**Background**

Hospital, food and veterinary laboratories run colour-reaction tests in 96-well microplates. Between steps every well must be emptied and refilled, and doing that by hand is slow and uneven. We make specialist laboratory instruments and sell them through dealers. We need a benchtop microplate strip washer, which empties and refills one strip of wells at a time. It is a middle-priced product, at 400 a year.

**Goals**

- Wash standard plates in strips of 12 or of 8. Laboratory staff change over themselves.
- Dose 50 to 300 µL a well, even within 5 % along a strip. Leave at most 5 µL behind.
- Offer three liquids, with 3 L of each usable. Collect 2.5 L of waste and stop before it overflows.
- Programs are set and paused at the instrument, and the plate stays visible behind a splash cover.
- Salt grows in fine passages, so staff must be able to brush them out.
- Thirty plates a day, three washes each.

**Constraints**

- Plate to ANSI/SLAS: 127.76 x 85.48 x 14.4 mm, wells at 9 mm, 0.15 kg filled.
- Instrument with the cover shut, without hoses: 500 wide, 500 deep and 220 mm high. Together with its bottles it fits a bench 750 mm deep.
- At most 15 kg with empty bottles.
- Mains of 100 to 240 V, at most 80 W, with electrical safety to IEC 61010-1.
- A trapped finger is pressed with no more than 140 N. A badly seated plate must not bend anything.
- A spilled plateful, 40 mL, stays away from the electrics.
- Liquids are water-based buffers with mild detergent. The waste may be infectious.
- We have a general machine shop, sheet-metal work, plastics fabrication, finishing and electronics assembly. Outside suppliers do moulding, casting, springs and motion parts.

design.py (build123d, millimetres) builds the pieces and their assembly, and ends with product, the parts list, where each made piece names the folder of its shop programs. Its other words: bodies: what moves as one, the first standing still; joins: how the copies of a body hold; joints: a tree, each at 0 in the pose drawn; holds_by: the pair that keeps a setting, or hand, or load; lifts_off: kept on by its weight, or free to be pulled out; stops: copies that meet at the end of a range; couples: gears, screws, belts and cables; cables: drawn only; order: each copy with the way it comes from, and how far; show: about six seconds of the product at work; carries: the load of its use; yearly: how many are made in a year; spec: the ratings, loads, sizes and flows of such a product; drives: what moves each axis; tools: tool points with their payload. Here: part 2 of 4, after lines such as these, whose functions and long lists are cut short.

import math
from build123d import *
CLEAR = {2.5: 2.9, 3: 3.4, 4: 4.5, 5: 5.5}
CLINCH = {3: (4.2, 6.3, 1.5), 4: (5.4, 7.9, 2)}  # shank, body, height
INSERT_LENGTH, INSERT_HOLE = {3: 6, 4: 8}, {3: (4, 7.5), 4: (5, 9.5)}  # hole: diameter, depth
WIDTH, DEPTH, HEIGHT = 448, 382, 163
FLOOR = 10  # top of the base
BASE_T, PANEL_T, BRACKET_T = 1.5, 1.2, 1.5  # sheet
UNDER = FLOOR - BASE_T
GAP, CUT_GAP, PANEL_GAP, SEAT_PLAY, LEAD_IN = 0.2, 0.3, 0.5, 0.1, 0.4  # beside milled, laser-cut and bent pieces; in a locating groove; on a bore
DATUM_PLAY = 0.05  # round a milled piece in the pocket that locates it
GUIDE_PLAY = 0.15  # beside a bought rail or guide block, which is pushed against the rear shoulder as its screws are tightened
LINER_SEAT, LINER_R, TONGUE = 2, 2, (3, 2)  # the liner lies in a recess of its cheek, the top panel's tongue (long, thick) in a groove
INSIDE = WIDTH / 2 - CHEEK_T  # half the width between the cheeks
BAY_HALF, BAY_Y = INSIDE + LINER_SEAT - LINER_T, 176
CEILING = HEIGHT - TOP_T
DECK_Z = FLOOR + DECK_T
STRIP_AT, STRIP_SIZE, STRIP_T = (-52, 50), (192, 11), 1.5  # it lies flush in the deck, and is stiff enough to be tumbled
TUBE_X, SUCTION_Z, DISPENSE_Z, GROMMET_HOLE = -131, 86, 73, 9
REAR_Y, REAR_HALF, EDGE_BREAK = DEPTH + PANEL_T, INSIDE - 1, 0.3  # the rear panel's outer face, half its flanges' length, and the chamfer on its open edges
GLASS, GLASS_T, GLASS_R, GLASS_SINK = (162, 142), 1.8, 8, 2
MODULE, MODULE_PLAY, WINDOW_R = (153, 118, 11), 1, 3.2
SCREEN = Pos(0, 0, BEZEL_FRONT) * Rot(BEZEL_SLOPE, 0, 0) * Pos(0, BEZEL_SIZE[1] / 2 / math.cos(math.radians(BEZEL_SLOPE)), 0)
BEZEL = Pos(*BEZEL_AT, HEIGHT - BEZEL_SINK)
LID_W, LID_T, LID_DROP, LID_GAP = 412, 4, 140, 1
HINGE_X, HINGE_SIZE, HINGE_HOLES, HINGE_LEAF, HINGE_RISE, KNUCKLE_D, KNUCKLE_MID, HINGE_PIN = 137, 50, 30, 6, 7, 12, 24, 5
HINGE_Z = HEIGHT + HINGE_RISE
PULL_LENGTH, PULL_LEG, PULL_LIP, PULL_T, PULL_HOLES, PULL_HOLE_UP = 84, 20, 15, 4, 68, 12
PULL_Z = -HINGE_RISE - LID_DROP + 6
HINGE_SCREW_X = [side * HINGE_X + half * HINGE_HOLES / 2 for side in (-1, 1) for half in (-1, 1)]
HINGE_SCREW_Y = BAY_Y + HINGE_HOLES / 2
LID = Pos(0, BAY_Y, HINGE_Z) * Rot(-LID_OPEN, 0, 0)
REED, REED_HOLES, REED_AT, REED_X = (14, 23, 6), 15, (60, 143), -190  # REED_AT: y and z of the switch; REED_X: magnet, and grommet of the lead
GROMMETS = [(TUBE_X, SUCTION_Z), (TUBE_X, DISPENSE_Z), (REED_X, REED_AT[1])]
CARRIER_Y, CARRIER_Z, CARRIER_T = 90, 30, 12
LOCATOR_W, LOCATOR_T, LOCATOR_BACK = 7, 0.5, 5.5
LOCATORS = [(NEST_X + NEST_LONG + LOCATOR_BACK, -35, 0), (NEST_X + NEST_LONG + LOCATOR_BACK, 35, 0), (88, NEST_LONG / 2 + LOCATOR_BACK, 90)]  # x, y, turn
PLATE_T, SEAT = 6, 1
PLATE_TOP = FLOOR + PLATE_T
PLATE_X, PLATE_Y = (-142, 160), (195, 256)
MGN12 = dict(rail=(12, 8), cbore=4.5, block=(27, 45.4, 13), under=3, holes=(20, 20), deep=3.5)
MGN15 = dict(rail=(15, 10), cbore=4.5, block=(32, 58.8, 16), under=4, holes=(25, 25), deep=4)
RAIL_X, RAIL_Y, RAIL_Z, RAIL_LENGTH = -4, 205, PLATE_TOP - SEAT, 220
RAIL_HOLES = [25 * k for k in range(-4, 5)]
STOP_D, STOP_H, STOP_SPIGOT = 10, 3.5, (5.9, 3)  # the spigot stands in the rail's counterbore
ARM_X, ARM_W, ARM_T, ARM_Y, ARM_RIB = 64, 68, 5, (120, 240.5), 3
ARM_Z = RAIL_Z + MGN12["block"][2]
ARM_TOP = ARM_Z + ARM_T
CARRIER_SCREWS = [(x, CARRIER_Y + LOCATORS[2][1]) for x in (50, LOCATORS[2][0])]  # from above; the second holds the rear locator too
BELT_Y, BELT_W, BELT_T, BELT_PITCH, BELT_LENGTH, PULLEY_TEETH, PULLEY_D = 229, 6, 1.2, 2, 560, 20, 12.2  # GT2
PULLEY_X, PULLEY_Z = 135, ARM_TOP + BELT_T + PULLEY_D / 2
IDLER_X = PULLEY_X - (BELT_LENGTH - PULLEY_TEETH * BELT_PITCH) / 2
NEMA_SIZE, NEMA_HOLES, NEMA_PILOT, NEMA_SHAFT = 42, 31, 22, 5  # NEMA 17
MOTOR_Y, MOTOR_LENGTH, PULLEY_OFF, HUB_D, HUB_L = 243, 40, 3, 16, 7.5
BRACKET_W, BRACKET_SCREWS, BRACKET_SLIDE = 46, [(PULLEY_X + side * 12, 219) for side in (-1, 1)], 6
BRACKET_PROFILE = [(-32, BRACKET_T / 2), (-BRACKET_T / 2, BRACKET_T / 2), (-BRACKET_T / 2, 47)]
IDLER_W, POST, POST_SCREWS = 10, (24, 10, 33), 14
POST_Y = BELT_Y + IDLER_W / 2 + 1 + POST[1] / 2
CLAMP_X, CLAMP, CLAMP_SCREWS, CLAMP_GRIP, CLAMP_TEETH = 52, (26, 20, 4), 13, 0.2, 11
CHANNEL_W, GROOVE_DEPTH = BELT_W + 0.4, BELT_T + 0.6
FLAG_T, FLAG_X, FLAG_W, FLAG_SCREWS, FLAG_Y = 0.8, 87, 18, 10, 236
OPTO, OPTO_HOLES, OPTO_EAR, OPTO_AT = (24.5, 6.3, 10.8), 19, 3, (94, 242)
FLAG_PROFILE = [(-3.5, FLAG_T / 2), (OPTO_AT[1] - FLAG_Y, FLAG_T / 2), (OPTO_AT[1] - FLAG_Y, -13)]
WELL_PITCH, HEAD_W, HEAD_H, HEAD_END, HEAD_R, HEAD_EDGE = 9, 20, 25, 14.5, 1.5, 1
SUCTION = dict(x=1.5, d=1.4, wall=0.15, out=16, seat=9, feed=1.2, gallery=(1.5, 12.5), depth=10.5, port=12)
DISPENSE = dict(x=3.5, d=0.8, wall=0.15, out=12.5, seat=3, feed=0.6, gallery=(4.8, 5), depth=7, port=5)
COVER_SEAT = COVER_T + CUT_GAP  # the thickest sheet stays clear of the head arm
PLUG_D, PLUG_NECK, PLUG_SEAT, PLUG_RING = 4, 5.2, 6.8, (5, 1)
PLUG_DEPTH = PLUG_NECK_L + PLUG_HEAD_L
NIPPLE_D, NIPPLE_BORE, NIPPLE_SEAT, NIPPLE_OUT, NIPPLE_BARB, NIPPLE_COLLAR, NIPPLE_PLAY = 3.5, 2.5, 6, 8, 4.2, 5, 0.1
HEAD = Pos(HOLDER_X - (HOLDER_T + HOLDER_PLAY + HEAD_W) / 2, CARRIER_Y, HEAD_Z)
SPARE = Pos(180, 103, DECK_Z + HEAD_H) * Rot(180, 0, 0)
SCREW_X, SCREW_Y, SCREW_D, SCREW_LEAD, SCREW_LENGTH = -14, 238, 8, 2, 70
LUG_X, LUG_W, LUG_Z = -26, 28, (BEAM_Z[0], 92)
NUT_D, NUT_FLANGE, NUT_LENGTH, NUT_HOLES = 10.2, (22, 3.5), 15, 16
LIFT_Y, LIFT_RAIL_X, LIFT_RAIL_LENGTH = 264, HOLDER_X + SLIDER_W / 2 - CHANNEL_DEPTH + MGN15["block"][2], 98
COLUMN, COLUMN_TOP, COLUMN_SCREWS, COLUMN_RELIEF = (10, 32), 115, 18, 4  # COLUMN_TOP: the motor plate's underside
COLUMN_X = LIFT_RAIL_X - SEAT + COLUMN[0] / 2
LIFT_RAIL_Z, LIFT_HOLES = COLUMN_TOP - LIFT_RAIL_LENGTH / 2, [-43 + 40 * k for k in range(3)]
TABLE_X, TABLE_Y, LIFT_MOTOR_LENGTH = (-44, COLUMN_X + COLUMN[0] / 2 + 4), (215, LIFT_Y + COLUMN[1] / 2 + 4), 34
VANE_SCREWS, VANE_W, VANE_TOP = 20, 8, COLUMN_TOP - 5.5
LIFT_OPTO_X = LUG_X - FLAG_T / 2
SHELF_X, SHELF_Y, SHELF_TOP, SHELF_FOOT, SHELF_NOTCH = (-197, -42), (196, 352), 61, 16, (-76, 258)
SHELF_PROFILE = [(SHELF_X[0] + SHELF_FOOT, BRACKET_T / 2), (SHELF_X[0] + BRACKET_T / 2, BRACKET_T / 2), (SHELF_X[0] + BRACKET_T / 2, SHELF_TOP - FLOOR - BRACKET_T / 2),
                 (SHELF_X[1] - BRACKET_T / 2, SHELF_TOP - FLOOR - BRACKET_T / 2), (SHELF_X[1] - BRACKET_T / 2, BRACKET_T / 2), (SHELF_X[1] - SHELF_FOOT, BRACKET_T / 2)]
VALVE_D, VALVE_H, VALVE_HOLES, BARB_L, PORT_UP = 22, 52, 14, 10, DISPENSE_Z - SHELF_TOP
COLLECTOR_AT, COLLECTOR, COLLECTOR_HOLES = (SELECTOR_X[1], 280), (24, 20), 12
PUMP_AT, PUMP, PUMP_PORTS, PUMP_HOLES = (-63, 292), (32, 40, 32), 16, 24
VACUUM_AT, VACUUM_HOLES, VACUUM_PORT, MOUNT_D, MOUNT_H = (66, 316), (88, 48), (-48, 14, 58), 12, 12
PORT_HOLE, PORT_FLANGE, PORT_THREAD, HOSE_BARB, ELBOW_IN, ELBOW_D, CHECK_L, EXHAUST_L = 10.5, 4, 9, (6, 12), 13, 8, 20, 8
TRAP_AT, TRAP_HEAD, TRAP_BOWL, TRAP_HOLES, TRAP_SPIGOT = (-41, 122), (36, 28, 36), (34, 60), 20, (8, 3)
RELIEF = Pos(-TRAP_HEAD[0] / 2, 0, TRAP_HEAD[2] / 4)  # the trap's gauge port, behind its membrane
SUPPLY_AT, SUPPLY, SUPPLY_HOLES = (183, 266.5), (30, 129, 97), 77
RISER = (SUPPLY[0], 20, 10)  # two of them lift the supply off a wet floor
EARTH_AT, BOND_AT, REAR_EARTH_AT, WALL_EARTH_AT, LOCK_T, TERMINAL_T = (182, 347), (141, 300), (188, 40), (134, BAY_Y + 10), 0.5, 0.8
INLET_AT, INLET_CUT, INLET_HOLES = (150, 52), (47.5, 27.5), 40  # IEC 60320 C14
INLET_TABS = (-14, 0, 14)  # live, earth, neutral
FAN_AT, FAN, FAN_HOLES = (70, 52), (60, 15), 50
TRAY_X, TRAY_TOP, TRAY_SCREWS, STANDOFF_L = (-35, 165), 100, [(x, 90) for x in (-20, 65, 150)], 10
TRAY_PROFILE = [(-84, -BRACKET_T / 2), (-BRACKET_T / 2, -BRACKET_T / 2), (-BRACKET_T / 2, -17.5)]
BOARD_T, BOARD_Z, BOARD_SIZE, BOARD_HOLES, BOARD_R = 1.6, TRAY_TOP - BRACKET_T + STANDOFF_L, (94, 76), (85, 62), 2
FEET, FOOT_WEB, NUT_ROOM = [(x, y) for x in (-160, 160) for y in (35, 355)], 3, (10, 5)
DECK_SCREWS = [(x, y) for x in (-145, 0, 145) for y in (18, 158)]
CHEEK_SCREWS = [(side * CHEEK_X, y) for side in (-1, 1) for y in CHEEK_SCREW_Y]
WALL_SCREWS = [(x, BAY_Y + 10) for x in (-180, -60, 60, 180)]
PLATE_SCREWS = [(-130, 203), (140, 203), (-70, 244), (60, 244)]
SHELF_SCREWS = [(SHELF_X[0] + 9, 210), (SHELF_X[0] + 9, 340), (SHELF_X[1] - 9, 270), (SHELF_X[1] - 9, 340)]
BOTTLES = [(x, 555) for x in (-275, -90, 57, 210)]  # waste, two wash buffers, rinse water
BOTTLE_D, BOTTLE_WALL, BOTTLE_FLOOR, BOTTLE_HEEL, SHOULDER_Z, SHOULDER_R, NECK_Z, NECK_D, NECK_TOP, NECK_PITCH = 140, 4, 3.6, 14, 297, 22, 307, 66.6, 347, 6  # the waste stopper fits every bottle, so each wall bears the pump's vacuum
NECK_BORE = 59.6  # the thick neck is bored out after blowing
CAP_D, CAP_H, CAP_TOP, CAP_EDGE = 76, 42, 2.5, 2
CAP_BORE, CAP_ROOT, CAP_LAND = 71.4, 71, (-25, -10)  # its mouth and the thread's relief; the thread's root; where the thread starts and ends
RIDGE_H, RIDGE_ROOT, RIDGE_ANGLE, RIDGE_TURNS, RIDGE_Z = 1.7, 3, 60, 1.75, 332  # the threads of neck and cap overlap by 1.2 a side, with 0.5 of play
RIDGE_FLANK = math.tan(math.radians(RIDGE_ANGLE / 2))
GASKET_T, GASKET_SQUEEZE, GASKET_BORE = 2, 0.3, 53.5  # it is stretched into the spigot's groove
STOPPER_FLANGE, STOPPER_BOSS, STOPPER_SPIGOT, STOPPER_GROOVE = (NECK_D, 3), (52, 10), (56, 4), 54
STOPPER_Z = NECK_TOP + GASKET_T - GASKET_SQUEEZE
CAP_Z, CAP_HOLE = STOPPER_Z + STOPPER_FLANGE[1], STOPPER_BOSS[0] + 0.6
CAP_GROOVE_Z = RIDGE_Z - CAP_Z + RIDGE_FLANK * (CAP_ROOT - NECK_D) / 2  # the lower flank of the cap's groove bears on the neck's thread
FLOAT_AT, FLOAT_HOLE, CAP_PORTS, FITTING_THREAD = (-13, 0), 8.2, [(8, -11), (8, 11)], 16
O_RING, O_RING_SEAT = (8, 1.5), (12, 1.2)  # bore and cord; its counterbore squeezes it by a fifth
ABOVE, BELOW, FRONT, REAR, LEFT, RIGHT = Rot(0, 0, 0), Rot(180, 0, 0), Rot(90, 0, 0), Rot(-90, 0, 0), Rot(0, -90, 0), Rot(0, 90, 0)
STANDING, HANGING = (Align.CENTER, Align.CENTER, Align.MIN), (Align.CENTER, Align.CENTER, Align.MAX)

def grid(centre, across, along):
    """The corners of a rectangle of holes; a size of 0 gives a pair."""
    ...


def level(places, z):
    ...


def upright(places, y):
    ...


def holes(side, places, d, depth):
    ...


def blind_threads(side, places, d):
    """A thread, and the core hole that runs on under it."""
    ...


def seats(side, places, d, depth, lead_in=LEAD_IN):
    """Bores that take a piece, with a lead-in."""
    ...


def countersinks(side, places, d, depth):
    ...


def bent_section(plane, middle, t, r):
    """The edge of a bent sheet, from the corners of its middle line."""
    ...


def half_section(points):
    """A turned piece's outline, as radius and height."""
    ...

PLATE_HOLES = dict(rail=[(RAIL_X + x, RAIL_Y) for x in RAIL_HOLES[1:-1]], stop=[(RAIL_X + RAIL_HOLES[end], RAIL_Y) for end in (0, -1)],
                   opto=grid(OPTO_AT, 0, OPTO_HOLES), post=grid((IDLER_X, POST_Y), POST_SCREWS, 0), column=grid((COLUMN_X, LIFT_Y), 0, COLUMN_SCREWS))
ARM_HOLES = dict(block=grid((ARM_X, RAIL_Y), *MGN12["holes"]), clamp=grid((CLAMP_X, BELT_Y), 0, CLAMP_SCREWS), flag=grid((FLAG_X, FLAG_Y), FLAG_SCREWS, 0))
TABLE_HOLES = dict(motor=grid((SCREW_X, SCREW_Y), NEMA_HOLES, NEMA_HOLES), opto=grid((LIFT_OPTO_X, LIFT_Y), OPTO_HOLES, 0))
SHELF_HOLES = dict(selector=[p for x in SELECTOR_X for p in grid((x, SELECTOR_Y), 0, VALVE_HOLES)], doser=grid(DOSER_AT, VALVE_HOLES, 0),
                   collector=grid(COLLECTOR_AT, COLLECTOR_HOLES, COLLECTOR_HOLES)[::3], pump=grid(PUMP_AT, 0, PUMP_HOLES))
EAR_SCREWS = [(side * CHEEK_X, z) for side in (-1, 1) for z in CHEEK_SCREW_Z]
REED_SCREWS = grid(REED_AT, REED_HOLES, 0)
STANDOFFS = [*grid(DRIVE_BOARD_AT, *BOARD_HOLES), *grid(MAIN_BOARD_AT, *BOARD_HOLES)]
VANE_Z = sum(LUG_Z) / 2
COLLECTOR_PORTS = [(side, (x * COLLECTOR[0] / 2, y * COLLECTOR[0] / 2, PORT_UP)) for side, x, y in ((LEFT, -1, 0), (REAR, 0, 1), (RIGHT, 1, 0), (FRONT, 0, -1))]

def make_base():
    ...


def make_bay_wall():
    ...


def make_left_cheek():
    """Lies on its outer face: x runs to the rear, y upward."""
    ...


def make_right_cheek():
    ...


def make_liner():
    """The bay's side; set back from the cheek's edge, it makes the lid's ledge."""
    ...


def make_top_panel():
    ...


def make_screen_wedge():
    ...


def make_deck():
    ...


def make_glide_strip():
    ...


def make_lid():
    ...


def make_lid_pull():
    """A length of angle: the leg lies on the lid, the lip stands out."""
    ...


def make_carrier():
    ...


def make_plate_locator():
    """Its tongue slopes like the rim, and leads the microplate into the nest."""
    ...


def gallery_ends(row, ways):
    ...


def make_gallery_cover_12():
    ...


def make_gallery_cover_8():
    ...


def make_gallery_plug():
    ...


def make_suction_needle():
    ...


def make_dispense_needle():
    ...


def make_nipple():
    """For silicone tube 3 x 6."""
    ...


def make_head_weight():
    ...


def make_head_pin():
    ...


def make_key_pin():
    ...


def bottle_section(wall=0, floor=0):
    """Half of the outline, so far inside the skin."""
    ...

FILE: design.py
def helix(root, z, turns, middle):
    """A thread's section, swept from height z up: it is RIDGE_ROOT wide at the radius middle, and stands RIDGE_H high on the radius root."""
    corners = [(r, z + side * (RIDGE_ROOT / 2 - RIDGE_FLANK * (r - middle))) for r, side in ((root - 0.5, -1), (root + RIDGE_H, -1), (root + RIDGE_H, 1), (root - 0.5, 1))]
    with BuildPart() as thread:
        with BuildLine():
            path = Helix(NECK_PITCH, turns * NECK_PITCH, root, center=(0, 0, z))
        sweep(half_section(corners), path, is_frenet=True)
    return thread.part


def bottle_skin():
    with BuildPart() as skin:
        revolve(bottle_section(), Axis.Z)
        add(helix(NECK_D / 2, RIDGE_Z, RIDGE_TURNS, NECK_D / 2))
    return skin.part


def make_bottle():
    with BuildPart() as vessel:
        add(bottle_skin())
        revolve(bottle_section(BOTTLE_WALL, BOTTLE_FLOOR), Axis.Z, mode=Mode.SUBTRACT)
        holes(ABOVE, [(0, 0, NECK_TOP)], NECK_BORE, NECK_TOP - SHOULDER_Z)
    return vessel.part


def make_bottle_cap():
    """A ring that draws the stopper down; z = 0 is the face that bears on it."""
    r, bore, hole, skirt, (start, end) = CAP_D / 2, CAP_BORE / 2, CAP_HOLE / 2, CAP_H - CAP_TOP, CAP_LAND
    crest = CAP_ROOT / 2 - RIDGE_H
    groove = helix(crest, CAP_GROOVE_Z, 1, CAP_ROOT / 2)
    with BuildPart() as cap:  # so deep a thread doesn't strip off a mould's core: the cap is turned
        revolve(half_section([(hole, 0), (bore, 0), (bore, end), (crest, end), (crest, start), (bore, start + crest - bore), (bore, -skirt), (r, -skirt), (r, CAP_TOP), (hole, CAP_TOP)]), Axis.Z)
        fillet(cap.edges().group_by(Axis.Z)[-1].sort_by(SortBy.RADIUS)[-1], CAP_EDGE)
        for turn in range(-2, 2):
            add(groove.translate((0, 0, turn * NECK_PITCH)), mode=Mode.SUBTRACT)
    return cap.part


def make_stopper():
    """z = 0 is the face on the gasket."""
    flange, boss, spigot = STOPPER_FLANGE[0] / 2, STOPPER_BOSS[0] / 2, STOPPER_SPIGOT[0] / 2
    low, mid, top = -STOPPER_SPIGOT[1], STOPPER_FLANGE[1], STOPPER_FLANGE[1] + STOPPER_BOSS[1]
    with BuildPart() as stopper:
        revolve(half_section([(0, low), (spigot - 1, low), (spigot, low + 1), (spigot, -GASKET_T), (STOPPER_GROOVE / 2, -GASKET_T), (STOPPER_GROOVE / 2, 0),
                              (flange, 0), (flange, mid), (boss, mid), (boss, top - 1), (boss - 1, top), (0, top)]), Axis.Z)
        holes(ABOVE, level(CAP_PORTS, top), 8, top - low)
        holes(ABOVE, level(CAP_PORTS, top), *O_RING_SEAT)
        holes(BELOW, level([FLOAT_AT], low), FLOAT_HOLE, top - low)
        holes(BELOW, level([FLOAT_AT], low), *O_RING_SEAT)
    return stopper.part


def make_bottle_gasket():
    with BuildPart() as gasket:
        with BuildSketch():
            Circle(NECK_D / 2 - GAP)
            Circle(GASKET_BORE / 2, mode=Mode.SUBTRACT)
        extrude(amount=GASKET_T)
    return gasket.part


# ---------------------------------------------------------------- bought, outside


def make_screen():
    with BuildPart() as screen:
        with BuildSketch():
            RectangleRounded(*GLASS, GLASS_R)
        extrude(amount=GLASS_T)
        with BuildSketch():
            RectangleRounded(*MODULE[:2], 1)
        extrude(amount=-MODULE[2])
    return screen.part


def hinge_leaf(way, knuckles):
    """knuckles: the middle and the length of each."""
    with BuildPart() as leaf:
        with BuildSketch(Plane.XY.offset(-HINGE_RISE)):
            with Locations((0, way * (HINGE_SIZE + KNUCKLE_D + 1) / 4)):
                RectangleRounded(HINGE_SIZE, (HINGE_SIZE - KNUCKLE_D - 1) / 2, 3)
            for x, length in knuckles:
                with Locations((x, way * KNUCKLE_D / 2)):
                    Rectangle(length, KNUCKLE_D)
        extrude(amount=HINGE_LEAF)
        for x, length in knuckles:
            with Locations(Pos(x, 0, 0) * RIGHT):
                Cylinder(KNUCKLE_D / 2, length)
        with Locations(RIGHT):
            Cylinder(HINGE_PIN / 2 + (0.04 if way < 0 else 0), HINGE_SIZE, mode=Mode.SUBTRACT)
        countersinks(ABOVE, level(grid((0, way * HINGE_HOLES / 2), HINGE_HOLES, 0), HINGE_LEAF - HINGE_RISE), 4, HINGE_LEAF)
    return leaf.part


def make_fixed_leaf():
    return hinge_leaf(1, [(way * (HINGE_SIZE + KNUCKLE_MID + GAP) / 4, (HINGE_SIZE - KNUCKLE_MID - GAP) / 2) for way in (-1, 1)])


def make_lid_leaf():
    return hinge_leaf(-1, [(0, KNUCKLE_MID)])


def make_lid_switch():
    with BuildPart() as switch:
        Box(*REED, align=STANDING)
        holes(ABOVE, level(grid((0, 0), 0, REED_HOLES), REED[2]), CLEAR[3], REED[2])
    return switch.part


def make_lid_magnet():
    with BuildPart() as magnet:
        Box(*REED, align=STANDING)
    return magnet.part


# ---------------------------------------------------------------- drives


def make_drive_plate():
    """Both axes are built on it; three shallow grooves locate rail, idler post and column."""
    with BuildPart() as plate:
        with BuildSketch() as outline:
            with Locations((PLATE_X[0], PLATE_Y[0])):
                Rectangle(PLATE_X[1] - PLATE_X[0], PLATE_Y[1] - PLATE_Y[0], align=Align.MIN)
            with Locations((COLUMN_X, PLATE_Y[1])):
                Rectangle(28, 2 * (LIFT_Y + COLUMN[1] / 2 + 3 - PLATE_Y[1]))
            fillet(outline.vertices(), 6)
        extrude(amount=PLATE_T)
        with BuildSketch(Plane.XY.offset(PLATE_T)):
            for at, size in (((RAIL_X, RAIL_Y), (RAIL_LENGTH + 10, MGN12["rail"][0] + SEAT_PLAY)), ((IDLER_X, POST_Y), (POST[0] + 20, POST[1] + SEAT_PLAY)),
                             ((COLUMN_X, LIFT_Y), (COLUMN[0] + SEAT_PLAY, COLUMN[1] + 20))):
                with Locations(at):
                    RectangleRounded(*size, 3.5)
        extrude(amount=-SEAT, mode=Mode.SUBTRACT)
        holes(ABOVE, level(PLATE_HOLES["rail"] + PLATE_HOLES["stop"] + PLATE_HOLES["opto"], PLATE_T), 3, PLATE_T)
        holes(ABOVE, level(PLATE_SCREWS + BRACKET_SCREWS, PLATE_T), 4, PLATE_T)
        countersinks(BELOW, level(PLATE_HOLES["post"] + PLATE_HOLES["column"], 0), 4, PLATE_T)
    return plate.part


def make_end_stop():
    """Screwed into a rail's last hole; z = 0 is the rail's top."""
    with BuildPart() as stop:
        Cylinder(STOP_D / 2, STOP_H, align=STANDING)
        Cylinder(STOP_SPIGOT[0] / 2, STOP_SPIGOT[1], align=HANGING)
        chamfer(stop.edges().group_by(Axis.Z)[0], LEAD_IN)
        countersinks(ABOVE, [(0, 0, STOP_H)], 3, STOP_H + STOP_SPIGOT[1])
    return stop.part


def make_motor_bracket():
    """The slots in its foot set the belt's tension."""
    axis = PULLEY_Z - PLATE_TOP
    with BuildPart() as bracket:
        extrude(bent_section(Plane.YZ, BRACKET_PROFILE, BRACKET_T, BRACKET_T), amount=BRACKET_W / 2, both=True)
        holes(REAR, [(0, 0, axis)], NEMA_PILOT + 0.3, BRACKET_T)
        holes(REAR, upright(grid((0, axis), NEMA_HOLES, NEMA_HOLES), 0), CLEAR[3], BRACKET_T)
        with BuildSketch():
            with Locations(*((x - PULLEY_X, y - MOTOR_Y) for x, y in BRACKET_SCREWS)):
                SlotCenterToCenter(BRACKET_SLIDE, CLEAR[4])
        extrude(amount=BRACKET_T, mode=Mode.SUBTRACT)
    return bracket.part


def make_idler_post():
    with BuildPart() as post:
        Box(*POST, align=STANDING)
        chamfer(post.edges().filter_by(Axis.Y).group_by(Axis.Z)[-1], 4)
        holes(FRONT, [(0, -POST[1] / 2, PULLEY_Z - RAIL_Z)], 5, POST[1])
        blind_threads(BELOW, level(grid((0, 0), POST_SCREWS, 0), 0), 4)
    return post.part


def make_carrier_arm():
    """About the guide block's middle; two ribs take the block between them, and the rear one squares the nest to the rail."""
    def on_arm(places):
        return [(x - ARM_X, y - RAIL_Y, ARM_T) for x, y in places]

    with BuildPart() as arm:
        with BuildSketch():
            with Locations((0, ARM_Y[0] - RAIL_Y)):
                RectangleRounded(ARM_W, ARM_Y[1] - ARM_Y[0], 4, align=(Align.CENTER, Align.MIN))
        extrude(amount=ARM_T)
        with GridLocations(0, MGN12["block"][0] + GUIDE_PLAY + ARM_RIB, 1, 2):
            Box(ARM_W, ARM_RIB, SEAT, align=HANGING)
        holes(ABOVE, on_arm(ARM_HOLES["block"]), CLEAR[3], ARM_T)
        holes(ABOVE, on_arm(CARRIER_SCREWS), 2.5, ARM_T)
        holes(ABOVE, on_arm(ARM_HOLES["clamp"] + ARM_HOLES["flag"]), 3, ARM_T)
    return arm.part


def make_belt_clamp():
    """Its channel is shallower than the belt, and its grooves take the belt's teeth."""
    with BuildPart() as clamp:
        with BuildSketch():
            RectangleRounded(*CLAMP[:2], 2)
        extrude(amount=CLAMP[2])
        Box(CLAMP[0], CHANNEL_W, BELT_T - CLAMP_GRIP, align=STANDING, mode=Mode.SUBTRACT)
        with BuildSketch():
            with GridLocations(BELT_PITCH, 0, CLAMP_TEETH, 1):
                SlotOverall(CHANNEL_W, BELT_PITCH / 2, rotation=90)
        extrude(amount=GROOVE_DEPTH, mode=Mode.SUBTRACT)
        holes(ABOVE, level(grid((0, 0), 0, CLAMP_SCREWS), CLAMP[2]), CLEAR[3], CLAMP[2])
    return clamp.part


def make_carrier_flag():
    with BuildPart() as flag:
        extrude(bent_section(Plane.YZ, FLAG_PROFILE, FLAG_T, FLAG_T), amount=FLAG_W / 2, both=True)
        holes(ABOVE, level(grid((0, 0), FLAG_SCREWS, 0), FLAG_T), CLEAR[3], FLAG_T)
    return flag.part


def make_lift_column():
    height, face = COLUMN_TOP + SEAT - RAIL_Z, -COLUMN[0] / 2
    with BuildPart() as column:
        Box(*COLUMN, height, align=STANDING)
        with Locations((face, 0, 0)):
            Box(2 * SEAT, MGN15["rail"][0] + GUIDE_PLAY, height, align=STANDING, mode=Mode.SUBTRACT)
        holes(LEFT, [(face, 0, LIFT_RAIL_Z + z - RAIL_Z) for z in LIFT_HOLES], 3, COLUMN[0])
        for side, z in ((BELOW, 0), (ABOVE, height)):
            blind_threads(side, level(grid((0, 0), 0, COLUMN_SCREWS), z), 4)
    return column.part


def make_motor_plate():
    """About the lead screw's axis; the column's head stands in its pocket, which puts the screw over the nut."""
    def on_plate(places):
        return [(x - SCREW_X, y - SCREW_Y, PLATE_T) for x, y in places]

    with BuildPart() as plate:
        with BuildSketch():
            with Locations((TABLE_X[0] - SCREW_X, TABLE_Y[0] - SCREW_Y)):
                RectangleRounded(TABLE_X[1] - TABLE_X[0], TABLE_Y[1] - TABLE_Y[0], 3, align=Align.MIN)
        extrude(amount=PLATE_T)
        with BuildSketch():
            with Locations((COLUMN_X - SCREW_X, LIFT_Y - SCREW_Y)):
                Rectangle(COLUMN[0] + DATUM_PLAY, COLUMN[1] + DATUM_PLAY)
                with GridLocations(COLUMN[0] - COLUMN_RELIEF / 2, COLUMN[1] - COLUMN_RELIEF / 2, 2, 2):
                    Circle(COLUMN_RELIEF / 2)
        extrude(amount=SEAT, mode=Mode.SUBTRACT)
        seats(ABOVE, [(0, 0, PLATE_T)], NEMA_PILOT + 0.1, PLATE_T)
        holes(ABOVE, on_plate(TABLE_HOLES["motor"]), CLEAR[3], PLATE_T)
        holes(ABOVE, on_plate(PLATE_HOLES["column"]), CLEAR[4], PLATE_T)
        holes(ABOVE, on_plate(TABLE_HOLES["opto"]), 3, PLATE_T)
    return plate.part


def make_lift_flag():
    """Lies flat: x runs to the rear from the lead screw, y upward from its screws."""
    reach = LIFT_Y - SCREW_Y + VANE_W / 2
    with BuildPart() as flag:
        with BuildSketch() as outline:
            with Locations((reach, -VANE_W / 2)):
                Rectangle(reach + LUG_W / 2, VANE_W, align=(Align.MAX, Align.MIN))
                Rectangle(VANE_W, VANE_TOP - VANE_Z + VANE_W / 2, align=(Align.MAX, Align.MIN))
            fillet(outline.vertices(), 1)
        extrude(amount=FLAG_T)
        holes(ABOVE, level(grid((0, 0), VANE_SCREWS, 0), FLAG_T), CLEAR[3], FLAG_T)
    return flag.part


# ---------------------------------------------------------------- shelves, collector and boards


def make_valve_shelf():
    top = SHELF_TOP - FLOOR
    with BuildPart() as shelf:
        extrude(bent_section(Plane.XZ.offset(-SHELF_Y[0]), SHELF_PROFILE, BRACKET_T, BRACKET_T), amount=SHELF_Y[1] - SHELF_Y[0], dir=(0, 1, 0))
        with BuildSketch():  # the carrier's drive runs through here
            with Locations(SHELF_NOTCH):
                RectangleRounded(60, 90, 4, align=(Align.MIN, Align.MAX))
        extrude(amount=top, mode=Mode.SUBTRACT)
        holes(ABOVE, level([p for places in SHELF_HOLES.values() for p in places], top), CLEAR[3], BRACKET_T)
        holes(ABOVE, level(SHELF_SCREWS, BRACKET_T), CLINCH[4][0], BRACKET_T)
    return shelf.part


def make_collector():
    """Two cross bores join the three selector valves to the pump."""
    size, height = COLLECTOR
    with BuildPart() as collector:
        with BuildSketch():
            RectangleRounded(size, size, 2)
        extrude(amount=height)
        for side, at in COLLECTOR_PORTS:
            seats(side, [at], NIPPLE_D + NIPPLE_PLAY, NIPPLE_SEAT + 0.5)
            holes(side, [at], NIPPLE_BORE, size / 2 + 1)
        blind_threads(BELOW, level(grid((0, 0), COLLECTOR_HOLES, COLLECTOR_HOLES)[::3], 0), 3)
    return collector.part


def make_board_shelf():
    with BuildPart() as shelf:
        extrude(bent_section(Plane.YZ.offset(TRAY_X[0]), TRAY_PROFILE, BRACKET_T, BRACKET_T), amount=TRAY_X[1] - TRAY_X[0], dir=(1, 0, 0))
        holes(ABOVE, [(x, y - DEPTH, 0) for x, y in STANDOFFS], CLINCH[3][0], BRACKET_T)
        holes(REAR, [(x, 0, z - TRAY_TOP) for x, z in TRAY_SCREWS], CLINCH[4][0], BRACKET_T)
    return shelf.part


def make_supply_riser():
    with BuildPart() as riser:
        Box(*RISER)
        holes(ABOVE, [(0, 0, RISER[2] / 2)], CLEAR[3], RISER[2])
    return riser.part


def bare_board():
    with BuildPart() as board:
        with BuildSketch():
            RectangleRounded(*BOARD_SIZE, BOARD_R)
        extrude(amount=BOARD_T)
        holes(ABOVE, level(grid((0, 0), *BOARD_HOLES), BOARD_T), 3.2, BOARD_T)
    return board.part


def make_drive_board():
    return bare_board()


def make_main_board():
    return bare_board()


# ---------------------------------------------------------------- bought units


def rail(size, length, places):
    """Along x, standing on z = 0, with a ball track in each flank."""
    width, height = size["rail"]
    with BuildPart() as bar:
        Box(length, width, height, align=STANDING)
        with Locations(*((0, way * width / 2, height - 2.2) for way in (-1, 1))):
            Box(length, 1.6, 1.6, mode=Mode.SUBTRACT)
        with Locations(*((x, 0, height) for x in places)):
            CounterBoreHole(1.75, 3, size["cbore"], height)
    return bar.part


def guide_block(size):
    (width, height), (wide, long, top) = size["rail"], size["block"]
    with BuildPart() as block:
        with Locations((0, 0, top)):
            Box(long, wide, top - size["under"], align=HANGING)
        Box(long, width + 0.1, height + 0.3, align=STANDING, mode=Mode.SUBTRACT)
        with Locations(*((0, way * width / 2, height - 2.2) for way in (-1, 1))):
            Box(long, 1.5, 1.54)
        holes(ABOVE, level(grid((0, 0), *size["holes"][::-1]), top), 3, size["deep"])
    return block.part


def stator(length, shaft):
    """Face on z = 0, shaft toward +z, socket toward +x."""
    with BuildPart() as body:
        Box(NEMA_SIZE, NEMA_SIZE, length, align=HANGING)
        chamfer(body.edges().filter_by(Axis.Z), 4)
        Cylinder(NEMA_PILOT / 2, 2, align=STANDING)
        with Locations((NEMA_SIZE / 2, 0, 5 - length)):
            Box(12, 16, 8)
        holes(ABOVE, [(0, 0, 0)], shaft + 0.06, 6)
        with Locations((0, 0, -5)):
            Cylinder(12, length - 10, align=HANGING, mode=Mode.SUBTRACT)
        holes(ABOVE, level(grid((0, 0), NEMA_HOLES, NEMA_HOLES), 0), 3, 5.5)
    return body.part


def rotor(length, shaft, reach, flat=0):
    with BuildPart() as spindle:
        with Locations((0, 0, -5.03)):
            Cylinder(11.8, length - 10.06, align=HANGING)
            Cylinder(shaft / 2, reach + 5.03, align=STANDING)
        if flat:
            with Locations((0, shaft / 2, reach)):
                Box(shaft, 2 * flat, reach - 4, align=HANGING, mode=Mode.SUBTRACT)
    return spindle.part


def make_pulley():
    teeth_l = BELT_W + 1
    with BuildPart() as pulley:
        Cylinder(HUB_D / 2, HUB_L, align=STANDING)
        with BuildSketch(Plane.XY.offset(HUB_L)):
            Circle(PULLEY_D / 2)
            with PolarLocations(PULLEY_D / 2 - 0.2, PULLEY_TEETH):
                Circle(0.55, mode=Mode.SUBTRACT)
        extrude(amount=teeth_l)
        with Locations((0, 0, HUB_L + teeth_l)):
            Cylinder(HUB_D / 2, 1.5, align=STANDING)
        holes(ABOVE, [(0, 0, 0)], NEMA_SHAFT + 0.02, 20)
        holes(REAR, [(0, HUB_D / 2, HUB_L / 2)], 3, HUB_D / 2 - 1.5)
    return pulley.part


def make_idler_hub():
    with BuildPart() as hub:
        revolve(half_section([(2.53, 0), (4, 0), (4, 3), (4.6, 3), (4.6, IDLER_W - 3), (4, IDLER_W - 3), (4, IDLER_W), (2.53, IDLER_W)]), Axis.Z)
    return hub.part


def make_idler_wheel():
    r, a, b = PULLEY_D / 2, (IDLER_W - BELT_W - 1) / 2, (IDLER_W + BELT_W + 1) / 2
    with BuildPart() as wheel:
        revolve(half_section([(4.03, a - 1), (9, a - 1), (9, a), (r, a), (r, b), (9, b), (9, b + 1), (4.03, b + 1), (4.03, IDLER_W - 2.97), (4.63, IDLER_W - 2.97), (4.63, 2.97), (4.03, 2.97)]), Axis.Z)
    return wheel.part


def make_belt():
    with BuildPart() as belt:
        with BuildSketch(Plane.XZ):
            SlotCenterToCenter(PULLEY_X - IDLER_X, PULLEY_D + 2 * BELT_T)
            SlotCenterToCenter(PULLEY_X - IDLER_X, PULLEY_D, mode=Mode.SUBTRACT)
        extrude(amount=BELT_W / 2, both=True)
    return belt.part


def make_lead_nut():
    with BuildPart() as nut:
        Cylinder(NUT_FLANGE[0] / 2, NUT_FLANGE[1], align=HANGING)
        Cylinder(NUT_D / 2, NUT_LENGTH - NUT_FLANGE[1], align=STANDING)
        holes(ABOVE, [(0, 0, 0)], SCREW_D, NUT_LENGTH)
        holes(ABOVE, level(grid((0, 0), NUT_HOLES, 0), 0), CLEAR[3], NUT_FLANGE[1])
    return nut.part


def make_home_switch():
    with BuildPart() as switch:
        with BuildSketch():
            SlotOverall(OPTO[0] + 1.5, OPTO[1])
        extrude(amount=OPTO_EAR)
        Box(12, *OPTO[1:], align=STANDING)
        with Locations((0, 0, OPTO_EAR)):
            Box(3.1, *OPTO[1:], align=STANDING, mode=Mode.SUBTRACT)
        holes(ABOVE, level(grid((0, 0), OPTO_HOLES, 0), OPTO_EAR), 3.3, OPTO_EAR)
    return switch.part

def barb(d=NIPPLE_BARB, length=BARB_L):
    """A hose tail standing on z = 0."""
    with BuildPart() as tail:
        revolve(half_section([(d / 2 - 0.8, 0), (d / 2 - 0.3, 0), (d / 2 - 0.3, length - 4), (d / 2, length - 4), (d / 2 - 0.4, length), (d / 2 - 0.8, length)]), Axis.Z)
    return tail.part


def make_valve():
    """Ported body under a coil; the tubes run along y."""
    body = 2 * PORT_UP - 2
    with BuildPart() as valve:
        with BuildSketch():
            RectangleRounded(VALVE_D, VALVE_D, 4)
        extrude(amount=body)
        Cylinder(VALVE_D / 2 - 0.5, VALVE_H, align=STANDING)
        with Locations(Pos(0, -VALVE_D / 2, PORT_UP) * FRONT, Pos(0, VALVE_D / 2, PORT_UP) * REAR):
            add(barb())
        holes(BELOW, level(grid((0, 0), 0, VALVE_HOLES), 0), 3, 6)
    return valve.part


def make_liquid_pump():
    """Diaphragm head and crankcase, with the motor behind."""
    with BuildPart() as pump:
        Box(*PUMP, align=STANDING)
        fillet(pump.edges().filter_by(Axis.Y), 3)
        with Locations(Pos(0, PUMP[1] / 2, PUMP[2] / 2) * REAR):
            Cylinder(14, 38, align=STANDING)
        with Locations(*(Pos(way * PUMP_PORTS / 2, -PUMP[1] / 2, PORT_UP) * FRONT for way in (-1, 1))):
            add(barb())
        holes(BELOW, level(grid((0, 0), 0, PUMP_HOLES), 0), 3, 6)
    return pump.part


def make_vacuum_pump():
    """Foot, crankcase, diaphragm head and motor."""
    case_x, (port_x, port_y, port_z) = -30, VACUUM_PORT
    with BuildPart() as pump:
        with BuildSketch():
            RectangleRounded(VACUUM_HOLES[0] + 12, VACUUM_HOLES[1] + 12, 4)
        extrude(amount=2)
        with Locations((case_x + 12, 0, 0)):
            Box(36, 48, port_z - 10, align=STANDING)
        with BuildSketch(Plane.XY.offset(port_z - 10)):
            with Locations((case_x + 12, 0)):
                RectangleRounded(40, 48, 5)
        extrude(amount=20)
        with Locations(Pos(0, 0, 27) * RIGHT):
            Cylinder(17.5, 58, align=STANDING)
        with Locations(*(Pos(port_x + BARB_L, way * port_y, port_z) * LEFT for way in (-1, 1))):
            add(barb())
        holes(ABOVE, level(grid((0, 0), *VACUUM_HOLES), 2), CLEAR[4], 2)
    return pump.part


def make_silencer():
    with BuildPart() as silencer:
        revolve(half_section([(0, -5), (2.5, -5), (2.5, 0), (6, 0), (6, 18), (4, 22), (0, 22)]), Axis.Z)
    return silencer.part


def make_pump_mount():
    with BuildPart() as mount:
        Cylinder(MOUNT_D / 2, MOUNT_H, align=STANDING)
        holes(ABOVE, [(0, 0, 0), (0, 0, MOUNT_H)], 4, MOUNT_H / 2 - 0.5)
    return mount.part


def make_trap():
    """z = 0 is the panel's outer face, and the bowl hangs toward +y; the outlet reaches through the panel."""
    (_, high, deep), (bowl_d, bowl_l), (spigot_d, spigot_l) = TRAP_HEAD, TRAP_BOWL, TRAP_SPIGOT
    with BuildPart() as trap:
        with Locations(Pos(0, high / 2, deep / 2) * REAR):
            Cylinder(bowl_d / 2, bowl_l, align=STANDING)
        fillet(trap.edges().group_by(Axis.Y)[-1], 10)
        Box(*TRAP_HEAD, align=STANDING)
        Cylinder(spigot_d / 2, spigot_l, align=HANGING)
        with Locations((0, 0, deep)):
            add(barb(*HOSE_BARB))
        with Locations(Pos(0, 0, -spigot_l) * BELOW):
            add(barb())
        holes(BELOW, level(grid((0, 0), 0, TRAP_HOLES), 0), 3, 6)
        holes(LEFT, [tuple(RELIEF.position)], 5, 8)
    return trap.part


def make_relief_valve():
    with BuildPart() as valve:
        with BuildSketch():
            RegularPolygon(5, 6, major_radius=False)
        extrude(amount=5)
        Cylinder(4.5, 20, align=STANDING)
        Cylinder(2.5, 5, align=HANGING)
        holes(ABOVE, [(0, 0, 20)], 3, 4)
    return valve.part


def bulkhead(flange):
    """A hexagon so high on z = 0, and the thread under it."""
    with BuildPart() as body:
        with BuildSketch():
            RegularPolygon(7, 6, major_radius=False)
        extrude(amount=flange)
        Cylinder(5, PORT_THREAD, align=HANGING)
    return body.part


def make_rear_port():
    """z = 0 is the panel's inner face; the elbow inside points to -y."""
    bend = ELBOW_IN - PANEL_T
    with BuildPart() as port:
        add(bulkhead(PORT_FLANGE))
        Cylinder(ELBOW_D / 2, bend + ELBOW_D / 2, align=STANDING)
        with Locations(Pos(0, 1 - ELBOW_D / 2, bend) * FRONT):
            add(barb(length=BARB_L + 1))
        with Locations(Pos(0, 0, -PORT_THREAD) * BELOW):
            add(barb(*HOSE_BARB))
        holes(BELOW, [(0, 0, -PORT_THREAD)], NIPPLE_BARB - 1.6, PORT_THREAD + bend)
        holes(FRONT, [(0, -ELBOW_D / 2, bend)], NIPPLE_BARB - 1.6, ELBOW_D / 2)
    return port.part


def make_waste_port():
    """z = 0 is the panel's outer face; the check valve lies in the hexagon."""
    with BuildPart() as port:
        add(bulkhead(CHECK_L))
        with Locations((0, 0, CHECK_L)):
            add(barb(*HOSE_BARB))
        with Locations(Pos(0, 0, -PORT_THREAD) * BELOW):
            add(barb())
    return port.part


def make_exhaust_port():
    """z = 0 is the panel's outer face; its thread takes the silencer, or a tail for a hose to a fume hood."""
    with BuildPart() as port:
        add(bulkhead(EXHAUST_L))
        with Locations(Pos(0, 0, -PORT_THREAD) * BELOW):
            add(barb())
        holes(ABOVE, [(0, 0, EXHAUST_L)], NIPPLE_BARB - 1.6, EXHAUST_L + PORT_THREAD)
        holes(ABOVE, [(0, 0, EXHAUST_L)], 5, EXHAUST_L)
    return port.part


def make_cap_fitting():
    with BuildPart() as fitting:
        with BuildSketch():
            RegularPolygon(7, 6, major_radius=False)
        extrude(amount=4)
        Cylinder(4, FITTING_THREAD, align=HANGING)
        with Locations((0, 0, 4), Pos(0, 0, -FITTING_THREAD) * BELOW):
            add(barb(6, 12))
        holes(ABOVE, [(0, 0, 0)], 4.4, FITTING_THREAD + 12)
    return fitting.part


def float_switch(length):
    """z = 0 is the shoulder under the stopper."""
    with BuildPart() as switch:
        revolve(half_section([(0, 24), (4, 24), (4, 0), (7, 0), (7, -3), (3.5, -3), (3.5, 30 - length), (11, 30 - length), (11, 6 - length), (3.5, 6 - length), (3.5, -length), (0, -length)]), Axis.Z)
    return switch.part


def make_sinker():
    with BuildPart() as sinker:
        Cylinder(9, 20, align=STANDING)
        with Locations((0, 0, 20)):
            add(barb(6, 12))
    return sinker.part


def make_grommet():
    r = GROMMET_HOLE / 2
    with BuildPart() as grommet:
        revolve(half_section([(3.1, 1.5), (r + 1.2, 1.5), (r + 1.2, 0), (r, 0), (r, -PANEL_T), (r + 1.2, -PANEL_T), (r + 1.2, -PANEL_T - 1.5), (3.1, -PANEL_T - 1.5)]), Axis.Z)
    return grommet.part


def make_power_supply():
    """Stands on its long edge, with the terminals at the rear."""
    with BuildPart() as supply:
        Box(*SUPPLY, align=STANDING)
        with Locations((-SUPPLY[0] / 2, SUPPLY[1] / 2, 3)):
            Box(12, 14, SUPPLY[2] - 6, align=(Align.MIN, Align.MAX, Align.MIN), mode=Mode.SUBTRACT)
        holes(BELOW, level(grid((0, 0), 0, SUPPLY_HOLES), 0), 3, 5.5)
    return supply.part


def make_mains_inlet():
    """Socket, fuse drawer and rocker in one; z = 0 is the panel's outer face."""
    with BuildPart() as inlet:
        with BuildSketch():
            RectangleRounded(INLET_CUT[0] + 10, INLET_HOLES + 8, 6)
        extrude(amount=2.5)
        with BuildSketch():
            RectangleRounded(INLET_CUT[0] - 0.5, INLET_CUT[1] - 0.5, 1)
        extrude(amount=-24)
        with Locations((-12, 0, 2.5)):
            Box(16.3, 24.5, 16, align=HANGING, mode=Mode.SUBTRACT)
        with Locations((-14, -7, -13.5), (-14, 7, -13.5), (-10, 0, -13.5)):
            Box(4, 2, 13, align=STANDING)
        with Locations((3, 0, 2.5), (16, 0, 2.5)):
            Box(9, 20, 2, align=STANDING)
        with Locations(*((x, 0, -24) for x in INLET_TABS)):
            Box(0.8, 4.8, 7, align=HANGING)
        holes(ABOVE, level(grid((0, 0), 0, INLET_HOLES), 2.5), CLEAR[3], 2.5)
    return inlet.part


def make_fan():
    with BuildPart() as fan:
        with BuildSketch():
            RectangleRounded(FAN[0], FAN[0], 4)
            Circle(FAN[0] / 2 - 1.5, mode=Mode.SUBTRACT)
            Circle(13)
            with PolarLocations(FAN[0] / 3, 7):
                Rectangle(FAN[0] / 3, 3)
            RectangleRounded(FAN[0], FAN[0], 4, mode=Mode.INTERSECT)
        extrude(amount=-FAN[1])
        holes(ABOVE, level(grid((0, 0), FAN_HOLES, FAN_HOLES), 0), 3.8, FAN[1])
    return fan.part


def make_sensor_socket():
    """z = 0 is the panel's outer face."""
    with BuildPart() as socket:
        revolve(half_section([(0, -14), (3, -14), (3, -8), (4, -8), (4, 0), (5.5, 0), (5.5, 2), (4, 2), (4, 8), (0, 8)]), Axis.Z)
    return socket.part


def make_sensor_plug():
    with BuildPart() as plug:
        revolve(half_section([(4, 0), (5, 0), (5, 10), (4.5, 10), (4.5, 20), (2.5, 28), (0, 28), (0, 5), (4, 5)]), Axis.Z)
    return plug.part


def make_ring_terminal():
    with BuildPart() as terminal:
        with BuildSketch():
            Circle(4.2)
            Rectangle(16, 4, align=(Align.MAX, Align.CENTER))
            Circle(2.15, mode=Mode.SUBTRACT)
        extrude(amount=TERMINAL_T)
        with Locations(Pos(-12, 0, 2.2) * LEFT):
            Cylinder(2, 8)
    return terminal.part


def make_foot():
    with BuildPart() as foot:
        revolve(half_section([(2.2, 0), (11, 0), (9.5, -UNDER), (5, -UNDER), (5, -FOOT_WEB), (2.2, -FOOT_WEB)]), Axis.Z)
    return foot.part


# ---------------------------------------------------------------- standard fasteners


def cap_screw(d, length):  # ISO 4762
    head, key = {3: (5.5, 2.5), 4: (7, 3), 5: (8.5, 4)}[d]
    with BuildPart() as screw:
        Cylinder(d / 2, length, align=HANGING)
        Cylinder(head / 2, d, align=STANDING)
        with BuildSketch(Plane.XY.offset(d)):
            RegularPolygon(key / 2, 6, major_radius=False)
        extrude(amount=-d / 2, mode=Mode.SUBTRACT)
    return screw.part


def pan_screw(d, length):  # ISO 7045, and ISO 7049 for 4.8
    head, high = {2.5: (5, 2.1), 3: (5.6, 2.4), 4: (8, 3.1), 4.8: (9.1, 4)}[d]
    with BuildPart() as screw:
        revolve(half_section([(0, -length), (d / 2, -length), (d / 2, 0), (head / 2, 0), (head / 2, 0.45 * high), (0.3 * head, high), (0, high)]), Axis.Z)
        with Locations(Pos(0, 0, high), Pos(0, 0, high) * Rot(0, 0, 90)):
            Box(head / 2, head / 8, high / 2, align=HANGING, mode=Mode.SUBTRACT)
    return screw.part


def flat_screw(d, length):  # ISO 10642
    with BuildPart() as screw:
        revolve(half_section([(0, -length), (d / 2, -length), (d / 2, -0.62 * d), (1.12 * d, 0), (0, 0)]), Axis.Z)
        with BuildSketch():
            RegularPolygon(0.31 * d, 6, major_radius=False)
        extrude(amount=-0.4 * d, mode=Mode.SUBTRACT)
    return screw.part


def pin(d, low, high):
    with BuildPart() as rod:
        with Locations((0, 0, low)):
            Cylinder(d / 2, high - low, align=STANDING)
    return rod.part


def ring(bore, outside, low, high):
    with BuildPart() as sleeve:
        revolve(half_section([(bore / 2, low), (outside / 2, low), (outside / 2, high), (bore / 2, high)]), Axis.Z)
    return sleeve.part


def o_ring(bore, cord):
    with BuildPart() as seal:
        Torus((bore + cord) / 2, cord / 2)
    return seal.part


def hex_nut(d, flats, high):
    with BuildPart() as nut:
        with BuildSketch():
            RegularPolygon(flats / 2, 6, major_radius=False)
            Circle(d / 2, mode=Mode.SUBTRACT)
        extrude(amount=high)
    return nut.part


def make_cap_nut():  # DIN 1587 M4
    with BuildPart() as nut:
        add(hex_nut(4, 7, 3.2))
        with BuildSketch(Plane.XZ):
            with BuildLine():
                Polyline((0, 8), (0, 4.8), (2, 4.8), (2, 3.2), (3.3, 3.2), (3.3, 4.7))
                RadiusArc((3.3, 4.7), (0, 8), -3.3)
            make_face()
        revolve(axis=Axis.Z)
    return nut.part


def clinch_nut(d):
    shank, body, high = CLINCH[d]
    with BuildPart() as nut:
        revolve(half_section([(d / 2, -0.9), (shank / 2, -0.9), (shank / 2, 0), (body / 2, 0), (body / 2, high), (d / 2, high)]), Axis.Z)
    return nut.part


def insert(d):
    return ring(d, d + 1, -INSERT_LENGTH[d], 0)


def placed(piece, side, places, frame=Location()):
    return [frame * Pos(*p) * side * piece for p in places]


# Places of the pieces that lie on their sides, and of the units
UPRIGHT = Location(Plane((0, 0, 0), x_dir=(0, 1, 0), z_dir=(1, 0, 0)))
LEFT_CHEEK = Pos(-WIDTH / 2, 0, FLOOR) * UPRIGHT
RIGHT_CHEEK = Pos(WIDTH / 2, 0, FLOOR) * Rot(0, 0, 180) * UPRIGHT
CARRIER = Pos(0, CARRIER_Y, CARRIER_Z)
CARRIER_MOTOR = Pos(PULLEY_X, MOTOR_Y, PULLEY_Z) * FRONT
IDLER = Pos(IDLER_X, BELT_Y + IDLER_W / 2, PULLEY_Z) * FRONT
LIFT_MOTOR = Pos(SCREW_X, SCREW_Y, COLUMN_TOP + PLATE_T) * Rot(0, 0, 90) * BELOW
VACUUM = Pos(*VACUUM_AT, FLOOR + MOUNT_H)
HEADS = ((HEAD, 12), (SPARE, 8))
PULL_SCREWS = [(side * PULL_HOLES / 2, LID_T - BAY_Y, PULL_Z + PULL_HOLE_UP) for side in (-1, 1)]
LID_SCREWS = [(x, -HINGE_HOLES / 2) for x in HINGE_SCREW_X]
TOP_SCREWS = [(x, HINGE_SCREW_Y) for x in HINGE_SCREW_X]
EARTH_POINTS = [Pos(*EARTH_AT, FLOOR), Pos(REAR_EARTH_AT[0], DEPTH, REAR_EARTH_AT[1]) * FRONT * Rot(0, 0, -90), Pos(*WALL_EARTH_AT, FLOOR + PANEL_T) * Rot(0, 0, 180), Pos(*BOND_AT, FLOOR) * Rot(0, 0, 180)]
TRAP = Pos(TRAP_AT[0], REAR_Y, TRAP_AT[1]) * REAR
COVERS = {ways: [head * Pos(HEAD_W / 2 - COVER_SEAT, 0, row["gallery"][1]) * RIGHT for row in (SUCTION, DISPENSE)] for head, ways in HEADS}
PLUGS = [head * Pos(*end) * side * Pos(0, 0, -PLUG_DEPTH) for head, ways in HEADS for row in (SUCTION, DISPENSE) for side, end in gallery_ends(row, ways)]
STOPS = [*(Pos(*p, RAIL_Z + MGN12["rail"][1]) for p in PLATE_HOLES["stop"]), Pos(LIFT_RAIL_X - MGN15["rail"][1], LIFT_Y, LIFT_RAIL_Z + LIFT_HOLES[0]) * LEFT]
STOPPERS = [Pos(x, y, STOPPER_Z) for x, y in BOTTLES]
SINKERS = [(x + CAP_PORTS[0][0], y + CAP_PORTS[0][1], BOTTLE_FLOOR) for x, y in BOTTLES[1:]]

if __name__ == "__main__":
    m3_nut, m4_nut, m4_washer, nipple = clinch_nut(3), clinch_nut(4), ring(4.3, 9, 0, 0.8), make_nipple()
    liner, valve, home_switch, m8_nut = make_liner(), make_valve(), make_home_switch(), hex_nut(8, 13, 4)
    end_stop, stop_screw, cap_seal = make_end_stop(), flat_screw(3, 16), o_ring(*O_RING)
    gallery_plug, plug_seal, key_pin = make_gallery_plug(), o_ring(*PLUG_RING), make_key_pin()
    cover_12, cover_8 = make_gallery_cover_12(), make_gallery_cover_8()
    suction_needle, dispense_needle, head_weight, head_pin = make_suction_needle(), make_dispense_needle(), make_head_weight(), make_head_pin()
    locator, cap_fitting, weight_screw = make_plate_locator(), make_cap_fitting(), flat_screw(2.5, 8)
    earth_stud, lock_washer, terminal, earth_nut = pin(4, 0, 12), ring(4.3, 8, 0, LOCK_T), make_ring_terminal(), hex_nut(4, 7, 3.2)
    assembly = Compound(children=[
        Pos(0, 0, UNDER) * make_base(),  # Base-1
        *placed(m4_nut, ABOVE, level(FEET, FLOOR)),  # Foot nut
        *placed(make_foot(), ABOVE, level(FEET, UNDER)),  # Foot
        *placed(pan_screw(4, 8), BELOW, level(FEET, UNDER - FOOT_WEB)),  # Foot screw
        *[point * Pos(0, 0, -sheet) * earth_stud for point, sheet in zip(EARTH_POINTS, (BASE_T, PANEL_T, PANEL_T, BASE_T))],  # Earth stud
        *[point * lock_washer for point in EARTH_POINTS],  # Toothed washer
        *[point * Pos(0, 0, LOCK_T) * terminal for point in EARTH_POINTS],  # Earth terminal
        EARTH_POINTS[3] * Pos(0, 0, LOCK_T + TERMINAL_T) * Rot(0, 0, 90) * terminal,  # Earth terminal-5
        *[point * Pos(0, 0, LOCK_T + count * TERMINAL_T) * earth_nut for point, count in zip(EARTH_POINTS, (1, 1, 1, 2))],  # Earth nut
        Pos(0, BAY_Y, FLOOR) * make_bay_wall(),  # Bay wall-1
        *placed(m4_nut, ABOVE, level(WALL_SCREWS, FLOOR + PANEL_T)),  # Wall nut
        *placed(m4_nut, BELOW, level(TOP_SCREWS, CEILING - PANEL_T)),  # Hinge nut
        *placed(pan_screw(4, 6), BELOW, level(WALL_SCREWS, UNDER)),  # Wall screw
        *placed(make_grommet(), FRONT, upright(GROMMETS, BAY_Y)),  # Grommet
        Pos(0, 0, FLOOR) * make_deck(),  # Deck-1
        *placed(insert(3), BELOW, level(DECK_SCREWS, FLOOR)),  # Deck insert
        *placed(pan_screw(3, 8), BELOW, level(DECK_SCREWS, UNDER)),  # Deck screw
        Pos(*STRIP_AT, DECK_Z - STRIP_T) * make_glide_strip(),  # Glide strip-1
        LEFT_CHEEK * make_left_cheek(),  # Left cheek-1
        RIGHT_CHEEK * make_right_cheek(),  # Right cheek-1
        *placed(liner, UPRIGHT, [(-INSIDE - LINER_SEAT, 0, FLOOR), (BAY_HALF, 0, FLOOR)]),  # Liner
        *placed(insert(4), BELOW, level(CHEEK_SCREWS, FLOOR)),  # Cheek insert
        *placed(insert(4), REAR, upright(EAR_SCREWS, DEPTH)),  # Ear insert
        *placed(pan_screw(4, 10), BELOW, level(CHEEK_SCREWS, UNDER)),  # Cheek screw
        *placed(pan_screw(4, 8), REAR, upright(EAR_SCREWS, REAR_Y)),  # Ear screw
        Pos(0, BAY_Y, CEILING) * make_top_panel(),  # Top panel-1
        BEZEL * make_screen_wedge(),  # Screen wedge-1
        BEZEL * SCREEN * Pos(0, 0, -GLASS_SINK) * make_screen(),  # Touch screen-1
        LID * make_lid(),  # Lid-1
        LID * Pos(0, -BAY_Y, PULL_Z) * Rot(0, 0, 180) * make_lid_pull(),  # Lid pull-1
        *placed(pan_screw(4, 8), REAR, PULL_SCREWS, LID),  # Pull screw
        *placed(make_fixed_leaf(), ABOVE, [(x, BAY_Y, HINGE_Z) for x in (-HINGE_X, HINGE_X)]),  # Fixed leaf
        *placed(make_lid_leaf(), ABOVE, [(x, 0, 0) for x in (-HINGE_X, HINGE_X)], LID),  # Lid leaf
        *placed(pin(HINGE_PIN, -HINGE_SIZE / 2, HINGE_SIZE / 2), RIGHT, [(x, BAY_Y, HINGE_Z) for x in (-HINGE_X, HINGE_X)]),  # Hinge pin
        *placed(flat_screw(4, 14), ABOVE, level(TOP_SCREWS, HEIGHT + HINGE_LEAF)),  # Hinge screw
        *placed(flat_screw(4, 14), ABOVE, level(LID_SCREWS, HINGE_LEAF - HINGE_RISE), LID),  # Lid screw
        *placed(m4_washer, BELOW, level(LID_SCREWS, -HINGE_RISE - LID_T), LID),  # Lid washer
        *placed(make_cap_nut(), BELOW, level(LID_SCREWS, -HINGE_RISE - LID_T - 0.8), LID),  # Cap nut
        LID * Pos(REED_X, REED_AT[0] - BAY_Y, -HINGE_RISE - LID_T) * BELOW * make_lid_magnet(),  # Lid magnet-1
        *placed(insert(3), RIGHT, [(-BAY_HALF, *p) for p in REED_SCREWS]),  # Reed insert
        Pos(-BAY_HALF, *REED_AT) * RIGHT * make_lid_switch(),  # Lid switch-1
        *placed(pan_screw(3, 12), RIGHT, [(REED[2] - BAY_HALF, *p) for p in REED_SCREWS]),  # Reed screw
        Pos(0, 0, FLOOR) * make_drive_plate(),  # Drive plate-1
        *placed(pan_screw(4, 8), BELOW, level(PLATE_SCREWS, UNDER)),  # Plate screw
        Pos(RAIL_X, RAIL_Y, RAIL_Z) * rail(MGN12, RAIL_LENGTH, RAIL_HOLES),  # Carrier rail-1
        Pos(ARM_X, RAIL_Y, RAIL_Z) * guide_block(MGN12),  # Carrier block-1
        *placed(cap_screw(3, 8), ABOVE, level(PLATE_HOLES["rail"], RAIL_Z + MGN12["rail"][1] - MGN12["cbore"])),  # Carrier rail screw
        *[stop * end_stop for stop in STOPS],  # End stop
        *[stop * Pos(0, 0, STOP_H) * stop_screw for stop in STOPS[:2]],  # Stop screw
        STOPS[2] * Pos(0, 0, STOP_H) * flat_screw(3, 20),  # Lift stop screw-1
        Pos(PULLEY_X, MOTOR_Y, PLATE_TOP) * make_motor_bracket(),  # Motor bracket-1
        *placed(m4_washer, ABOVE, level(BRACKET_SCREWS, PLATE_TOP + BRACKET_T)),  # Bracket washer
        *placed(cap_screw(4, 8), ABOVE, level(BRACKET_SCREWS, PLATE_TOP + BRACKET_T + 0.8)),  # Bracket screw
        CARRIER_MOTOR * Rot(0, 0, 90) * stator(MOTOR_LENGTH, NEMA_SHAFT),  # Carrier motor-1
        CARRIER_MOTOR * rotor(MOTOR_LENGTH, NEMA_SHAFT, 24, 0.5),  # Carrier rotor-1
        *placed(cap_screw(3, 6), ABOVE, level(grid((0, 0), NEMA_HOLES, NEMA_HOLES), BRACKET_T), CARRIER_MOTOR),  # Carrier motor screw
        CARRIER_MOTOR * Pos(0, 0, PULLEY_OFF) * make_pulley(),  # Pulley-1
        CARRIER_MOTOR * Pos(0, HUB_D / 2, PULLEY_OFF + HUB_L / 2) * REAR * pin(3, -6, 0),  # Set screw-1
        Pos(IDLER_X, POST_Y, RAIL_Z) * make_idler_post(),  # Idler post-1
        *placed(flat_screw(4, 12), BELOW, level(PLATE_HOLES["post"] + PLATE_HOLES["column"], FLOOR)),  # Post screw
        IDLER * Pos(0, 0, -1) * ring(5.3, 10, 0, 1),  # Idler washer-1
        IDLER * make_idler_hub(),  # Idler hub-1
        IDLER * make_idler_wheel(),  # Idler wheel-1
        IDLER * Pos(0, 0, IDLER_W) * cap_screw(5, 20),  # Idler screw-1
        Pos((PULLEY_X + IDLER_X) / 2, BELT_Y, PULLEY_Z) * make_belt(),  # Belt-1
        Pos(*OPTO_AT, PLATE_TOP) * Rot(0, 0, 90) * home_switch,  # Home switch-1
        Pos(LIFT_OPTO_X, LIFT_Y, COLUMN_TOP) * BELOW * home_switch,  # Home switch-2
        *placed(pan_screw(3, 8), ABOVE, level(PLATE_HOLES["opto"], PLATE_TOP + OPTO_EAR)),  # Switch screw
        *placed(pan_screw(3, 8), BELOW, level(TABLE_HOLES["opto"], COLUMN_TOP - OPTO_EAR)),  # Switch screw
        Pos(ARM_X, RAIL_Y, ARM_Z) * make_carrier_arm(),  # Carrier arm-1
        *placed(cap_screw(3, 8), ABOVE, level(ARM_HOLES["block"], ARM_TOP)),  # Arm screw
        Pos(CLAMP_X, BELT_Y, ARM_TOP) * make_belt_clamp(),  # Belt clamp-1
        *placed(cap_screw(3, 8), ABOVE, level(ARM_HOLES["clamp"], ARM_TOP + CLAMP[2])),  # Clamp screw
        Pos(FLAG_X, FLAG_Y, ARM_TOP) * make_carrier_flag(),  # Carrier flag-1
        *placed(pan_screw(3, 5), ABOVE, level(ARM_HOLES["flag"], ARM_TOP + FLAG_T)),  # Carrier flag screw
        CARRIER * make_carrier(),  # Carrier-1
        *placed(pan_screw(2.5, 14), ABOVE, [(*p, CARRIER_Z + CARRIER_T + under) for p, under in zip(CARRIER_SCREWS, (0, LOCATOR_T))]),  # Carrier screw
        *[CARRIER * Pos(x, y, CARRIER_T) * Rot(0, 0, turn) * locator for x, y, turn in LOCATORS],  # Plate locator
        *placed(pan_screw(2.5, 6), ABOVE, [(x, y, CARRIER_T + LOCATOR_T) for x, y, _ in LOCATORS[:2]], CARRIER),  # Locator screw
